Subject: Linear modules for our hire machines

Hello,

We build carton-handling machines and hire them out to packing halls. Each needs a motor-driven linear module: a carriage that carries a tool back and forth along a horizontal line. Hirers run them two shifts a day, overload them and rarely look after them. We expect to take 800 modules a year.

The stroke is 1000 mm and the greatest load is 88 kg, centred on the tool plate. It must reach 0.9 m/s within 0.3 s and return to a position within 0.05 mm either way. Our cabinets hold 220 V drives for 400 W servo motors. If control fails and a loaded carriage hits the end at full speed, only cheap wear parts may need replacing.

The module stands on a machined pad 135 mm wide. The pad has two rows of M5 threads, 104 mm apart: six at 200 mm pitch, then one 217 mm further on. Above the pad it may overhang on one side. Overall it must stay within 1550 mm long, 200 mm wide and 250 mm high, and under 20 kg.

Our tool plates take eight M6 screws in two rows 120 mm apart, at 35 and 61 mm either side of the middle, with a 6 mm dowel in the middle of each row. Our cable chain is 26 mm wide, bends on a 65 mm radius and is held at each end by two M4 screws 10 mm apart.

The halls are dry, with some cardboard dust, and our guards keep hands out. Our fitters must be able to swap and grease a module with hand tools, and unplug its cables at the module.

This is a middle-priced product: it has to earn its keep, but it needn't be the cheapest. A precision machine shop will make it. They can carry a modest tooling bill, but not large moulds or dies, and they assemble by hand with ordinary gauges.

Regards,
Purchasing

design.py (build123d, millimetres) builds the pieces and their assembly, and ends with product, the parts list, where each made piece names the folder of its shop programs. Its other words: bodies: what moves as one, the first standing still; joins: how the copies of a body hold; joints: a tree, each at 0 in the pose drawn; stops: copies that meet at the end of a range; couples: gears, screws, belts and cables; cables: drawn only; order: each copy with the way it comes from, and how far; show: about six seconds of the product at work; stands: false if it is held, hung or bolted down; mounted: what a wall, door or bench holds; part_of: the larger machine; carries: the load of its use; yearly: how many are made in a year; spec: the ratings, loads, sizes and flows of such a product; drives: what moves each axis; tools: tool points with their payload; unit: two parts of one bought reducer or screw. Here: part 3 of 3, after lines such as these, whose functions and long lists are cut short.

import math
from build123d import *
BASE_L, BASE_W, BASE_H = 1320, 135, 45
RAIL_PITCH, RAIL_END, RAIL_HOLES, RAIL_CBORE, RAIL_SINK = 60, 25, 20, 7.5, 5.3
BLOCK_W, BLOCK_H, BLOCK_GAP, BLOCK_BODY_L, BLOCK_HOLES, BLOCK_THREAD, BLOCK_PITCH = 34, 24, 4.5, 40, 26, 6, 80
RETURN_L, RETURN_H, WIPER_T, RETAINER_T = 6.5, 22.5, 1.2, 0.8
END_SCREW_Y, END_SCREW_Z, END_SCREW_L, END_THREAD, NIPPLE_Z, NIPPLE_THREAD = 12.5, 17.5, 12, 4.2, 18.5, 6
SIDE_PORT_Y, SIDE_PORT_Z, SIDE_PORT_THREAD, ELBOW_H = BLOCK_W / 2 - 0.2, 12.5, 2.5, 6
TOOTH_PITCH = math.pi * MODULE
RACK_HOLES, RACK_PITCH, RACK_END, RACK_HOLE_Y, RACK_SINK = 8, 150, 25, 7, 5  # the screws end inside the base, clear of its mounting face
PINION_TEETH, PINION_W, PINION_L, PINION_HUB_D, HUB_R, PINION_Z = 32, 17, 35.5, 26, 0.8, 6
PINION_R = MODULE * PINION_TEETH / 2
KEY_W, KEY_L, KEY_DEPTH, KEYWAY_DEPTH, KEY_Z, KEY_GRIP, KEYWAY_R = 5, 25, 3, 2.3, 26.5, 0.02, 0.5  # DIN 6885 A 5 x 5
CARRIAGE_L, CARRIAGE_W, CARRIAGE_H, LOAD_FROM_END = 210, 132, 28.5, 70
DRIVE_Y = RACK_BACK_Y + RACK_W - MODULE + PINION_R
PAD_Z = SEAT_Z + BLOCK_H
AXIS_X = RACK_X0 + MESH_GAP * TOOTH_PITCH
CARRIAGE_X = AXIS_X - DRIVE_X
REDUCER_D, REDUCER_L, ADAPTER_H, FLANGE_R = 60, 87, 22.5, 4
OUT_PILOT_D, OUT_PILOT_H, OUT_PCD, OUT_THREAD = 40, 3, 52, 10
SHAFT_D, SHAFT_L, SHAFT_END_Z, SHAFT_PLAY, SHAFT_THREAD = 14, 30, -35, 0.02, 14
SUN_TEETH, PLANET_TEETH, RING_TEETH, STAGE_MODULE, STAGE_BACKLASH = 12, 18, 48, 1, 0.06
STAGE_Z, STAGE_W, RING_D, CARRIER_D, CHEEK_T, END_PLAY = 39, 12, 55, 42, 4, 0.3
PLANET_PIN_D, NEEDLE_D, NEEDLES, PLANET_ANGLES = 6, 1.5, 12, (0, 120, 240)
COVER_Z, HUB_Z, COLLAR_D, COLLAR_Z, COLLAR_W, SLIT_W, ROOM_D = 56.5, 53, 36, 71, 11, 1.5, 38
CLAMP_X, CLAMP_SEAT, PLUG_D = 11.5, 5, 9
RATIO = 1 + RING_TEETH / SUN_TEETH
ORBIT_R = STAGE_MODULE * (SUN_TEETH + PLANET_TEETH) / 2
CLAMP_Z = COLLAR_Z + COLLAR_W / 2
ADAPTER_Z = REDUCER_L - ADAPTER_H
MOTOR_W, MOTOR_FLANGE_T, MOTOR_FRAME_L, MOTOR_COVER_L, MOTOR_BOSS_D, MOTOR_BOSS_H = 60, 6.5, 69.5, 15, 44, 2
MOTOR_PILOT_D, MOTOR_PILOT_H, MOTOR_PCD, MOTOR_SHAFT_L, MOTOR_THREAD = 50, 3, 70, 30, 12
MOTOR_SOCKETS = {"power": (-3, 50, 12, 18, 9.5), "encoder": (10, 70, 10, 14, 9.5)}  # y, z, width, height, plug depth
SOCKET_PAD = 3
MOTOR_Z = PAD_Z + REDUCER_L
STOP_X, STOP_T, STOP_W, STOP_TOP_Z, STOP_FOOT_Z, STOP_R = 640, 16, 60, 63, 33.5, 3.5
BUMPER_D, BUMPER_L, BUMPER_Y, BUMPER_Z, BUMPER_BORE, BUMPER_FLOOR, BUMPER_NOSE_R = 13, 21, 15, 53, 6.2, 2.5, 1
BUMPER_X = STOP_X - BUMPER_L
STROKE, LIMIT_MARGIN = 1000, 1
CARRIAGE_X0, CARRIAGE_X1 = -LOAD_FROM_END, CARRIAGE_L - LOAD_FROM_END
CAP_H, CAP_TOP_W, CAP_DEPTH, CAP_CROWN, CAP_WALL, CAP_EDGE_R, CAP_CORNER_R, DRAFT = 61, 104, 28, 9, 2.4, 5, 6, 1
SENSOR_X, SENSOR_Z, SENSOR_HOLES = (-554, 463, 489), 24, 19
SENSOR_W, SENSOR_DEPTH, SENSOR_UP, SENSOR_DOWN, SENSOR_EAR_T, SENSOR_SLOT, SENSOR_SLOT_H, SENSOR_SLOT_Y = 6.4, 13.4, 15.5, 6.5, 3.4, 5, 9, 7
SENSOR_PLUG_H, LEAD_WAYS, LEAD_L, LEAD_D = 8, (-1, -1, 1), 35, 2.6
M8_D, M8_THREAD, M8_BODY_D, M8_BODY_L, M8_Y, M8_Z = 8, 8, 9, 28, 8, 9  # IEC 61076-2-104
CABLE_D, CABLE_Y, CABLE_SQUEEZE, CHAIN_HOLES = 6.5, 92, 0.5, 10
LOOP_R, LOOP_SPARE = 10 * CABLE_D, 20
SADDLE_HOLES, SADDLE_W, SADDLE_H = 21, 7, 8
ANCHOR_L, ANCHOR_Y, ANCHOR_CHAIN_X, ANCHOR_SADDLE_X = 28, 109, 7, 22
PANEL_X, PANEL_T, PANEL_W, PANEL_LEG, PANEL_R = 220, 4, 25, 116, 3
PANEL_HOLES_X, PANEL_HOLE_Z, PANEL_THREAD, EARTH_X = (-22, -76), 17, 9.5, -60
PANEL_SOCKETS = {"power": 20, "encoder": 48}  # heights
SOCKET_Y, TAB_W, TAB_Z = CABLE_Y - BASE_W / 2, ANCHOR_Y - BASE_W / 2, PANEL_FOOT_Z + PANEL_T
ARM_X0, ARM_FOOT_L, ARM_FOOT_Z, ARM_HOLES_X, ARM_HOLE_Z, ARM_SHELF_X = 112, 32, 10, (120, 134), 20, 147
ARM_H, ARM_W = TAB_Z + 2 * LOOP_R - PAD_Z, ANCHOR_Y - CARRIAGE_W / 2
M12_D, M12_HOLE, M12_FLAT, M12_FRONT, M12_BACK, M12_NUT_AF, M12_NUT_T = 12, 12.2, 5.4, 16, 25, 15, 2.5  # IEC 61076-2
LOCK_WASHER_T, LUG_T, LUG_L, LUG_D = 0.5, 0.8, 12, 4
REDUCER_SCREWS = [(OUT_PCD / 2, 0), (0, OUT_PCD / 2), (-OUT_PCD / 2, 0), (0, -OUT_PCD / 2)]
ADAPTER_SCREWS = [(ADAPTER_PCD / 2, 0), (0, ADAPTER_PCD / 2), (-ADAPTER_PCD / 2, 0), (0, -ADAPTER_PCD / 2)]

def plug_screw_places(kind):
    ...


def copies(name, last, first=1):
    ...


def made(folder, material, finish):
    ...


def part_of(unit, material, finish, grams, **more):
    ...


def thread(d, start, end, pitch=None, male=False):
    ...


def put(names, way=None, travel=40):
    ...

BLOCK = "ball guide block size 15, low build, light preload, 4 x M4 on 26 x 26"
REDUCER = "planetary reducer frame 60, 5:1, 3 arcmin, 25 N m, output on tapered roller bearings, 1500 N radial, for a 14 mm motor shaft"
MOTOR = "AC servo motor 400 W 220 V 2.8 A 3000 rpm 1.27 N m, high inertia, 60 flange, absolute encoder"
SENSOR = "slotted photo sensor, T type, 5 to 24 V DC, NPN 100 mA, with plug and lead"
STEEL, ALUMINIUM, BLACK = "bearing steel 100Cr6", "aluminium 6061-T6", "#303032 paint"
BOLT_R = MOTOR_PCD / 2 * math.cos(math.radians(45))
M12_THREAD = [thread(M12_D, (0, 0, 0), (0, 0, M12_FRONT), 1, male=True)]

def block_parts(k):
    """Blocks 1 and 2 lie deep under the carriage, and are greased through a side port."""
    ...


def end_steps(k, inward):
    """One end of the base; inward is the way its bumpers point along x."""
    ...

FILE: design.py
def sensor_steps(k):
    return [put([f"Sensor-{k}", f"Sensor plug-{k}"], (0, 1, 0)),
            {"group": f"socket {k}", "steps": [put([f"Sensor socket-{k}"]), put([f"Socket clip-{k}"], (LEAD_WAYS[k - 1], 0, 0))]},
            put([f"@socket {k}"], (0, 1, 0))]


REDUCER_FIXED = ["Reducer housing-1", "Pilot ring-1", "Ring gear-1", "Input cover-1", *copies("Output bearing outer ring", 2),
                 "Input bearing outer ring-1", "Output seal-1", "Input seal-1"]
REDUCER_OUTPUT = ["Planet carrier-1", "Retaining ring-1", *copies("Output bearing inner ring", 2)]
REDUCER_INPUT = ["Sun gear-1", "Input bearing inner ring-1"]
MOTOR_FIXED = ["Motor frame-1", "Motor stator-1", "Motor winding-1", "Motor end shield-1", "Front bearing outer ring-1", "Rear bearing outer ring-1",
               "Motor seal-1", "Encoder board-1", "Encoder cover-1", *copies("Cover screw", 4), "Motor power socket-1", "Motor encoder socket-1"]
MOTOR_TURNING = ["Motor rotor-1", "Rotor magnets-1", "Front bearing inner ring-1", "Rear bearing inner ring-1", "Encoder disc-1"]

TRAVEL = [-BUMPER_X - (CARRIAGE_X + CARRIAGE_X0), BUMPER_X - (CARRIAGE_X + CARRIAGE_X1)]
MID_STROKE = sum(TRAVEL) / 2
MOTOR_TORQUE, MOTOR_PEAK, MOTOR_RPM, EFFICIENCY = 1.27, 3.8, 3000, 0.87
THRUST_PER_NM = RATIO * EFFICIENCY * 1000 / PINION_R
PAYLOAD, HAND_FORCE, CRASH_FORCE = 88, 150, 9000

# The loop rolls half as far as the carriage; at either bumper a straight length is left before each end
FIXED_END_X, MOVING_END_X = PANEL_X - PANEL_LEG, CARRIAGE_X + ARM_SHELF_X
LOOP_REACH = max(abs(MOVING_END_X + end - FIXED_END_X) for end in TRAVEL) + 2 * LOOP_SPARE
LOOP_X = (FIXED_END_X + MOVING_END_X - LOOP_REACH) / 2


def socket_back(kind, y=0.0):
    return [PANEL_X - PANEL_T - M12_BACK, CABLE_Y + y, PANEL_SOCKETS[kind]]


def motor_cable(kind, lane):
    """From a socket of the base, through both saddles and the rolling loop between them, round to its plug on the motor."""
    plug_y, plug_z, width, _, depth = MOTOR_SOCKETS[kind]
    y, low = CABLE_Y + lane * CABLE_D / 2, TAB_Z + (CABLE_D - CABLE_SQUEEZE) / 2
    high, grip, bow = low + 2 * LOOP_R, ANCHOR_SADDLE_X + SADDLE_W / 2, 3.5 * CABLE_D
    plug = Vector(AXIS_X + MOTOR_W / 2 + SOCKET_PAD + depth / 2, DRIVE_Y + plug_y + width / 2, MOTOR_Z + plug_z)
    socket, saddle = Vector(socket_back(kind)), Vector(FIXED_END_X + grip, y, low)
    slant, rise = (saddle - socket).normalized(), Vector(0, lane - 2, 2 + lane).normalized()
    apex = Vector(MOVING_END_X + grip + bow, y, high) + rise * bow
    return {"d": CABLE_D, "finish": "black rubber", "through": [
        ["base", list(socket), [-1, 0, 0]],
        ["base", list((socket + saddle) / 2), list(Vector(1, 0, 0) - slant * 2 * slant.X)],
        ["base", list(saddle), [-1, 0, 0]],
        ["base", [FIXED_END_X, y, low], [-1, 0, 0]],
        ["base", [LOOP_X, y, low], [-1, 0, 0]],
        ["carriage", [LOOP_X, y, high], [1, 0, 0]],
        ["carriage", [MOVING_END_X, y, high], [1, 0, 0]],
        ["carriage", [MOVING_END_X + grip, y, high], [1, 0, 0]],
        ["carriage", list(apex), list(rise)],
        ["carriage", list((apex + plug) / 2), list((plug - apex).normalized() * 3 - rise - Vector(0, -1, 0))],
        ["carriage", list(plug), [0, -1, 0]]]}


def sensor_lead(k):
    """From a sensor's plug along the wall to its own socket."""
    x, way = SENSOR_X[k], LEAD_WAYS[k]
    plug = [x + way * (SENSOR_W - 0.4) / 2, (BASE_W + SENSOR_DEPTH) / 2, SENSOR_Z - SENSOR_DOWN - SENSOR_PLUG_H / 2]
    return {"d": LEAD_D, "finish": "black rubber", "through": [["base", plug, [way, 0, 0]], ["base", [x + way * LEAD_L, BASE_W / 2 + M8_Y, M8_Z], [way, 0, 0]]]}


def earth_lead():
    """An insulated tail of the power socket's earth pin, from its moulding to the base's earth screw."""
    return {"d": LEAD_D, "finish": "green plastic", "through": [
        ["base", socket_back("power", -5), [-1, 0, 0]],
        ["base", [PANEL_X + EARTH_X + LUG_L, BASE_W / 2 + PANEL_T + LOCK_WASHER_T + LUG_D / 2, PANEL_HOLE_Z], [-1, 0, 0]]]}


product = {
    "name": "Rack-and-pinion linear module, 400 W, 1000 mm stroke",
    "yearly": 800,
    "pieces": {
        "Base": made("base", "aluminium 6063-T6", "aluminium"),
        "Carriage": made("carriage", ALUMINIUM, "aluminium"),
        "Reducer seat": made("reducer_seat", ALUMINIUM, "aluminium"),
        "Pinion": made("pinion", "case-hardening steel 16MnCr5", "steel"),
        "End washer": made("end_washer", "free-cutting steel 11SMnPb30", "blackened steel"),
        "Stop block": made("stop_block", ALUMINIUM, "aluminium"),
        "Bumper": made("bumper", "TPU", "#f2f2cf plastic"),
        "End cap": made("end_cap", "ABS", "#2c2c2e plastic"),
        "Left cap bracket": made("left_cap_bracket", "steel DC01", "blackened steel"),
        "Right cap bracket": made("right_cap_bracket", "steel DC01", "blackened steel"),
        "Sensor flag": made("sensor_flag", "steel DC01", "zinc steel"),
        "Cable arm": made("cable_arm", "mild steel S235", "zinc steel"),
        "Socket bracket": made("socket_bracket", "mild steel S235", "zinc steel"),

        "Rack": part_of("rack module 1, 15 x 15, induction hardened and ground, quality 6, cut and drilled to 1100", "steel C45", "steel", 1775),
        "Rail": part_of("profile rail size 15, 15 x 12.5 x 1200, hardened and ground, 60 pitch", STEEL, "steel", 1450),
        "Block body": part_of(BLOCK, STEEL, "steel", 135, threads=[
            thread(4, (i * BLOCK_HOLES / 2, j * BLOCK_HOLES / 2, BLOCK_H), (i * BLOCK_HOLES / 2, j * BLOCK_HOLES / 2, BLOCK_H - BLOCK_THREAD))
            for i in (-1, 1) for j in (-1, 1)] + [
            thread(2.5, (i * BLOCK_BODY_L / 2, j * END_SCREW_Y, END_SCREW_Z), (i * (BLOCK_BODY_L / 2 - END_THREAD), j * END_SCREW_Y, END_SCREW_Z))
            for i in (-1, 1) for j in (-1, 1)]),
        "Ball chain": part_of(BLOCK, STEEL, "chrome", 2),
        "Return cap": part_of(BLOCK, "acetal (POM)", "dark grey plastic", 4, threads=[thread(3, (RETURN_L, 0, NIPPLE_Z), (1, 0, NIPPLE_Z))] + [
            thread(3, (RETURN_L / 2, j * SIDE_PORT_Y, SIDE_PORT_Z), (RETURN_L / 2, j * (SIDE_PORT_Y - SIDE_PORT_THREAD), SIDE_PORT_Z)) for j in (-1, 1)]),
        "Wiper": part_of(BLOCK, "rubber NBR", "black rubber", 0.6),
        "Retaining plate": part_of(BLOCK, "stainless steel 304", "steel", 3),
        "Block end screw": part_of(BLOCK, "bolt steel 23MnB4", "steel", 0.6, threads=[thread(2.5, (0, 0, 0), (0, 0, -END_SCREW_L), male=True)]),
        "Grease nipple": part_of(BLOCK, "brass C360", "chrome", 0.8, threads=[thread(3, (0, 0, 0), (0, 0, -NIPPLE_THREAD), male=True)]),
        "Elbow nipple": part_of(BLOCK, "brass C360", "chrome", 2, threads=[thread(3, (0, 0, 0), (0, 0, 0.5 - SIDE_PORT_THREAD), male=True)]),
        "Port plug": part_of(BLOCK, "bolt steel 23MnB4", "blackened steel", 0.3, threads=[thread(3, (0, 0, 0), (0, 0, -NIPPLE_THREAD), male=True)]),

        "Reducer housing": part_of(REDUCER, ALUMINIUM, "aluminium", 188, threads=[thread(5, (x, y, 0), (x, y, OUT_THREAD)) for x, y in REDUCER_SCREWS]),
        "Pilot ring": part_of(REDUCER, ALUMINIUM, "aluminium", 10),
        "Ring gear": part_of(REDUCER, "alloy steel 42CrMo4", "steel", 78),
        "Input cover": part_of(REDUCER, ALUMINIUM, "aluminium", 38, threads=[thread(4, (x, y, ADAPTER_Z), (x, y, COVER_Z)) for x, y in ADAPTER_SCREWS]),
        "Motor adapter": part_of("motor adapter plate, frame 60 to a 60 servo flange", ALUMINIUM, "aluminium", 128, threads=[
            thread(4, (i * BOLT_R, j * BOLT_R, REDUCER_L), (i * BOLT_R, j * BOLT_R, REDUCER_L - MOTOR_THREAD)) for i in (-1, 1) for j in (-1, 1)]),
        "Planet carrier": part_of(REDUCER, "alloy steel 42CrMo4", "steel", 202, threads=[thread(5, (0, 0, SHAFT_END_Z), (0, 0, SHAFT_END_Z + SHAFT_THREAD))]),
        "Planet": part_of(REDUCER, "case-hardening steel 16MnCr5", "steel", 17),
        "Needle cage": part_of(REDUCER, STEEL, "chrome", 2),
        "Sun gear": part_of(REDUCER, "case-hardening steel 16MnCr5", "steel", 105, threads=[thread(4, (CLAMP_X, -SLIT_W / 2, CLAMP_Z), (CLAMP_X, -12, CLAMP_Z))]),
        "Output bearing inner ring": part_of(REDUCER, STEEL, "chrome", 22),
        "Output bearing outer ring": part_of(REDUCER, STEEL, "chrome", 53),
        "Retaining ring": part_of(REDUCER, "spring steel", "blackened steel", 0.9),
        "Input bearing inner ring": part_of(REDUCER, STEEL, "chrome", 6),
        "Input bearing outer ring": part_of(REDUCER, STEEL, "chrome", 12),
        "Output seal": part_of(REDUCER, "rubber NBR", "black rubber", 3),
        "Input seal": part_of(REDUCER, "rubber NBR", "black rubber", 2),
        "Access plug": part_of("barbed rubber plug for a 9 mm hole", "rubber NBR", "black rubber", 0.3),

        "Motor frame": part_of(MOTOR, "aluminium A380", BLACK, 235),
        "Motor stator": part_of(MOTOR, "electrical steel M270-35A", "steel", 188),
        "Motor winding": part_of(MOTOR, "copper", "copper", 150),
        "Motor rotor": part_of(MOTOR, "steel C45", "steel", 290),
        "Rotor magnets": part_of(MOTOR, "sintered NdFeB", "chrome", 62),
        "Motor end shield": part_of(MOTOR, "aluminium A380", "aluminium", 37),

        "Front bearing inner ring": part_of(MOTOR, STEEL, "chrome", 14),
        "Front bearing outer ring": part_of(MOTOR, STEEL, "chrome", 31),
        "Rear bearing inner ring": part_of(MOTOR, STEEL, "chrome", 6),
        "Rear bearing outer ring": part_of(MOTOR, STEEL, "chrome", 13),
        "Motor seal": part_of(MOTOR, "rubber NBR", "black rubber", 2),
        "Encoder disc": part_of(MOTOR, "stainless steel 304", "chrome", 6),
        "Encoder board": part_of(MOTOR, "FR4", "green plastic", 6),
        "Encoder cover": part_of(MOTOR, "aluminium A380", BLACK, 74),
        "Cover screw": part_of(MOTOR, "bolt steel 23MnB4", "blackened steel", 1),
        **{f"Motor {kind} socket": part_of(MOTOR, "PBT-GF30 V0", "black plastic", 3, threads=[
            thread(2, (SOCKET_PAD, u - y, v - z), (0, u - y, v - z)) for u, v in plug_screw_places(kind)]) for kind, (y, z, *_) in MOTOR_SOCKETS.items()},
        "Power plug": part_of("servo power plug, 4 poles, keyed, 250 V 9 A", "PBT-GF30 V0", "black plastic", 6),
        "Encoder plug": part_of("servo encoder plug, 7 poles, keyed", "PBT-GF30 V0", "black plastic", 4),

        "Sensor": part_of(SENSOR, "PBT-GF30", "black plastic", 3),
        "Sensor plug": part_of(SENSOR, "PA6", "black plastic", 1),
        "Sensor socket": part_of("moulded M8 connector, 3 poles, 60 V 3 A, IP67", "TPU", "black plastic", 4),
        "Socket clip": part_of("P clip for 9 mm", "PA6", "black plastic", 1),
        "Cable saddle": part_of("double cable clamp for 2 x 6.5 mm", "PA6", "black plastic", 1.2),
        "Power socket": part_of("M12 bulkhead connector with moulded-on cable, IP67, S-coded, 3 poles and earth, 630 V 12 A", "brass C360", "chrome", 20, threads=M12_THREAD),
        "Encoder socket": part_of("M12 bulkhead connector with moulded-on cable, IP67, A-coded, 8 poles, 30 V 2 A", "brass C360", "chrome", 19, threads=M12_THREAD),
        "Earth lug": part_of("crimp ring terminal M4, 1.5 mm2", "copper", "chrome", 0.8),
        "Earth washer": part_of("toothed lock washer DIN 6797 A 4.3", "spring steel", "zinc steel", 0.1),
        "Socket nut": part_of("panel nut M12 x 1", "brass C360", "chrome", 2, threads=[thread(M12_D, (0, 0, 0), (0, 0, M12_NUT_T), 1)]),

        "Key": part_of("parallel key DIN 6885 A 5 x 5 x 25", "steel C45", "steel", 4.7),
        "Rack brush": part_of("tufted nylon brush with angled body, made to drawing by a brush maker", "PA6", "black plastic", 2.3),
        # Cap screws are class 12.9, nickel plated. Those of the carriage, drive, rails, rack and stops are set with medium threadlocker
        "Rack dowel": {"bought": "ISO2338 4x10"},
        "Motor washer": {"bought": "ISO7089 M4", "finish": "blackened steel"},
        "Mesh screw": {"bought": "ISO4026 M4x12"},
        "Pinion screw": {"bought": "ISO10642 M5x16"},
        "Bumper screw": {"bought": "ISO7380 M3x10"},
        "Cap boss screw": {"bought": "TAPPING 2.9x9.5"},
        **{f"{use} screw": {"bought": f"ISO4762 {size}", "finish": "steel"} for use, size in {
            "Rack": "M4x16", "Rail": "M4x14", "Block": "M4x10", "Seat": "M4x16", "Draw": "M3x20", "Brush": "M3x10", "Clamp": "M4x14", "Reducer": "M5x12",
            "Adapter": "M4x16", "Motor": "M4x16", "Power plug": "M2x12", "Encoder plug": "M2x12", "Stop": "M6x25", "Bracket": "M3x8", "Cap": "M3x14",
            "Sensor": "M3x20", "Clip": "M3x8", "Flag": "M3x8", "Arm": "M4x14", "Saddle": "M3x12", "Panel": "M4x12", "Earth": "M4x12"}.items()},
    },
    "bodies": {
        "base": ["Base-1"],
        "carriage": ["Carriage-1", *[name for k in range(1, 5) for name in block_parts(k)], *copies("Block screw", 16),
                     "Reducer seat-1", *copies("Seat screw", 4), *copies("Mesh screw", 2), "Draw screw-1", *copies("Reducer screw", 4), *REDUCER_FIXED,
                     "Motor adapter-1", *copies("Adapter screw", 4), "Access plug-1", *MOTOR_FIXED, *copies("Motor washer", 4), *copies("Motor screw", 4),
                     "Power plug-1", "Encoder plug-1", *copies("Power plug screw", 2), *copies("Encoder plug screw", 2),
                     *copies("Rack brush", 2), *copies("Brush screw", 2),
                     "Sensor flag-1", *copies("Flag screw", 2), "Cable arm-1", *copies("Arm screw", 2), "Cable saddle-1", *copies("Saddle screw", 2)],
        "pinion": ["Pinion-1", "Key-1", "End washer-1", "Pinion screw-1", *REDUCER_OUTPUT],
        "rotor": [*MOTOR_TURNING, *REDUCER_INPUT, "Clamp screw-1"],
        **{f"planet {k}": [f"Planet-{k}", f"Needle cage-{k}"] for k in (1, 2, 3)},
    },
    "joins": [["Rack dowel-1", "Base-1", "press"], ["Key-1", "Planet carrier-1", "press"],
              ["Motor rotor-1", "Sun gear-1", "clamp"], ["Access plug-1", "Motor adapter-1", "press"],
              *[[f"Socket clip-{k}", f"Sensor socket-{k}", "clamp"] for k in (1, 2, 3)]],
    "joints": [
        {"name": "travel", "type": "slide", "on": "base", "moves": "carriage", "at": [CARRIAGE_X, 0, PAD_Z], "axis": [1, 0, 0], "range": TRAVEL},
        {"name": "pinion", "type": "hinge", "on": "carriage", "moves": "pinion", "at": [AXIS_X, DRIVE_Y, PAD_Z], "axis": [0, 0, 1]},
        {"name": "rotor", "type": "hinge", "on": "carriage", "moves": "rotor", "at": [AXIS_X, DRIVE_Y, MOTOR_Z], "axis": [0, 0, 1]},
        *[{"name": f"planet {k}", "type": "hinge", "on": "pinion", "moves": f"planet {k}", "axis": [0, 0, 1],
           "at": [AXIS_X + ORBIT_R * math.cos(math.radians(a)), DRIVE_Y + ORBIT_R * math.sin(math.radians(a)), PAD_Z + STAGE_Z + STAGE_W / 2]}
          for k, a in enumerate(PLANET_ANGLES, 1)],
    ],
    # The range ends at first touch. A pair of bumpers gives 587 N a mm, and has 16.8 to go to its screw heads.
    # The greatest load at full speed holds 49 J. Braked at peak thrust from 2 ms after a limit trips, it presses them 9.7 in, with 5.7 kN.
    # With no braking at all it presses them 12.9 in, with 7.6 kN; with a failed drive still pushing at peak thrust, 14.8 in, with 8.7 kN:
    # blocks, screws and carriage bear that, and the bumpers are then renewed.
    "stops": [{"joint": "travel", "at": TRAVEL[0], "between": ["Carriage-1", "Bumper-1"]},
              {"joint": "travel", "at": TRAVEL[1], "between": ["Carriage-1", "Bumper-3"]}],
    "couples": [
        {"follows": "pinion", "drive": "travel", "ratio": -math.degrees(1 / PINION_R), "between": ["Pinion-1", "Rack-1"]},
        {"follows": "rotor", "drive": "pinion", "ratio": RATIO, "between": ["Sun gear-1", "Planet carrier-1"], "unit": True},
        *[{"follows": f"planet {k}", "drive": "pinion", "ratio": -RING_TEETH / PLANET_TEETH, "between": [f"Planet-{k}", "Planet carrier-1"], "unit": True} for k in (1, 2, 3)],
    ],
    "drives": [{"joint": "travel", "by": ["Motor stator-1", "Motor rotor-1"], "rated": round(MOTOR_TORQUE * THRUST_PER_NM), "peak": round(MOTOR_PEAK * THRUST_PER_NM),
                "speed": round(MOTOR_RPM / 60 / RATIO * PINION_TEETH * TOOTH_PITCH), "brake": False}],
    # 88 kg is the greatest load of this size; it is brought to full speed in 0.2 s by half of the peak thrust
    "tools": [{"on": "Carriage-1", "at": [CARRIAGE_X, 0, PAD_Z + CARRIAGE_H], "payload_kg": PAYLOAD}],
    "carries": [{"on": ["Carriage-1"], "newtons": round(PAYLOAD * 9.81)}],
    # The servo drive with its fuses and braking resistor, the 24 V supply, the safety relay and the stop button stand in the machine's cabinet.
    # The cables end on the base, in closed connectors: two M12 of different coding, 28 apart, and an M8 for each sensor.
    # Motor rail: drive output, 3 x 220 V AC and earth, 2.8 A rated, 8.4 A peak: Power socket-1, shielded high-flex 4 x 0.5 mm2, Power plug-1.
    #   Earth reaches the motor frame by its core, and the base by Earth lug-1. The drive's thermal model guards the motor against overload.
    #   The stop button gives a category 1 stop (IEC 60204-1): the drive brakes at peak torque, within 0.1 s and 50 mm at full load and speed,
    #   and 0.3 s later the safety relay opens safe torque off. On a power loss or a drive fault, the drive's dynamic brake shorts the windings.
    #   A horizontal module has no holding brake.
    # Encoder rail: drive, 5 V DC, 0.2 A, with the serial pair: Encoder socket-1, shielded high-flex 3 x 2 x 0.14 mm2, Encoder plug-1.
    # Sensor rail: cabinet supply, 24 V DC, 3 x 35 mA: Sensor socket-1 to -3, each with a lead of 3 x 0.14 mm2 to its sensor.
    #   Sensor-1 and Sensor-3 reach the drive's limit inputs, normally closed, and make it brake at peak torque; Sensor-2 reaches its home input.
    #   The drive's own travel limits, read from the absolute encoder, stop the carriage within the stroke.
    # The module is sold without a cable chain. The two motor cables lie where the machine's chain, about 770 long and with crossbars that open, takes them in.
    "cables": [motor_cable("power", -1), motor_cable("encoder", 1), sensor_lead(0), sensor_lead(1), sensor_lead(2), earth_lead()],
    "order": [
        put(["Base-1"]),
        put(["Rack dowel-1"], (0, 0, 1), 50),
        put(["Rack-1"], (0, 0, 1), 50),
        put(copies("Rack screw", RACK_HOLES), (0, 0, 1), 50),
        put(["Rail-2"], (0, 0, 1)),
        put(copies("Rail screw", 2 * RAIL_HOLES, RAIL_HOLES + 1), (0, 0, 1)),
        put(["Rail-1"], (0, 0, 1)),
        put(copies("Rail screw", RAIL_HOLES), (0, 0, 1)),
        *[put(block_parts(k), (-1, 0, 0), BASE_L / 2 + 20) for k in range(1, 5)],
        {"group": "table", "steps": [
            put(["Carriage-1"]),
            put(["Reducer seat-1"], (0, 0, -1)),
            # Two seat screws, finger tight, carry the seat; the draw screw holds it back from the rack
            put(["Seat screw-1", "Seat screw-3"], (0, 0, 1)),
            put(["Draw screw-1"], (0, 1, 0)),
            put([*REDUCER_FIXED, *REDUCER_OUTPUT, *REDUCER_INPUT, *copies("Planet", 3), *copies("Needle cage", 3)], (0, 0, 1), 70),
            put(copies("Reducer screw", 4), (0, 0, -1)),
            {"put": ["Key-1"], "path": [[KEY_W, 0, 0], [0, 0, -40]]},
            put(["Pinion-1"], (0, 0, -1)),
            put(["End washer-1"], (0, 0, -1)),
            put(["Pinion screw-1"], (0, 0, -1)),
            put(copies("Rack brush", 2), (0, 0, -1)),
            put(copies("Brush screw", 2), (0, 0, -1))]},
        put(["@table"], (0, 0, 1), 60),
        put(copies("Block screw", 16), (0, 0, 1), 50),
        # The backlash is set at the rack's tightest place; then all four seat screws are tightened from above, past the round reducer
        put(copies("Mesh screw", 2), (0, 1, 0)),
        put(["Seat screw-2", "Seat screw-4"], (0, 0, 1), 80),
        put(["Motor adapter-1"], (0, 0, 1)),
        put(copies("Adapter screw", 4), (0, 0, 1)),
        put([*MOTOR_FIXED, *MOTOR_TURNING], (0, 0, 1), 50),
        put(copies("Motor washer", 4), (0, 0, 1), 90),
        put(copies("Motor screw", 4), (0, 0, 1), 100),
        # The clamp screw comes in the reducer, and is only tightened here
        put(["Clamp screw-1"], (0, 1, 0), 50),
        put(["Access plug-1"], (0, 1, 0)),
        *end_steps(1, 1),
        *end_steps(2, -1),
        *[step for k in (1, 2, 3) for step in sensor_steps(k)],
        put([*copies("Sensor screw", 6), *copies("Clip screw", 3)], (0, 1, 0)),
        put(["Sensor flag-1", "Cable arm-1", "Socket bracket-1"], (0, 1, 0)),
        put([*copies("Flag screw", 2), *copies("Arm screw", 2), *copies("Panel screw", 2)], (0, 1, 0), 70),
        put(["Power socket-1", "Encoder socket-1"], (-1, 0, 0), 20),
        put(copies("Socket nut", 2), (1, 0, 0)),
        put(["Earth washer-1"], (0, 1, 0)),
        put(["Earth lug-1"], (0, 1, 0)),
        put(["Earth screw-1"], (0, 1, 0)),
        put(["Power plug-1", "Encoder plug-1"], (1, 0, 0)),
        put([*copies("Power plug screw", 2), *copies("Encoder plug screw", 2)], (1, 0, 0)),
        put(copies("Cable saddle", 2), (0, 0, 1)),
        put(copies("Saddle screw", 4), (0, 0, 1)),
    ],
    "show": [{"move": {"travel": MID_STROKE + STROKE / 2}, "seconds": 1.2}, {"move": {"travel": MID_STROKE - STROKE / 2}, "seconds": 2},
             {"move": {"travel": MID_STROKE - STROKE / 4}, "seconds": 0.8}, {"move": {"travel": MID_STROKE + STROKE / 4}, "seconds": 1.2},
             {"move": {"travel": 0}, "seconds": 0.8}],
    "stands": False,
    "mounted": ["Base-1"],
    # The channel is open: the machine's guard keeps hands from the pinion and the stops
    "part_of": "automation machine",
    "spec": {"grams": 17000, "size": [BASE_L + 2 * CAP_DEPTH, None, MOTOR_Z + MOTOR_FRAME_L + MOTOR_COVER_L + MOTOR_BOSS_H], "volts": 220, "watts": 400,
             "loads": [{"joint": "travel", "newtons": round(MOTOR_PEAK * THRUST_PER_NM)},
                       {"on": "Stop block-2", "newtons": CRASH_FORCE, "way": [1, 0, 0], "at": [STOP_X, 0, BUMPER_Z]},
                       {"on": "Cable arm-1", "newtons": HAND_FORCE, "way": [0, 1, 0], "at": [MOVING_END_X + ANCHOR_L / 2, CABLE_Y, PAD_Z + ARM_H]},
                       {"on": "Socket bracket-1", "newtons": HAND_FORCE, "way": [-1, 0, 0], "at": [PANEL_X, *socket_back("encoder")[1:]]}]},
}
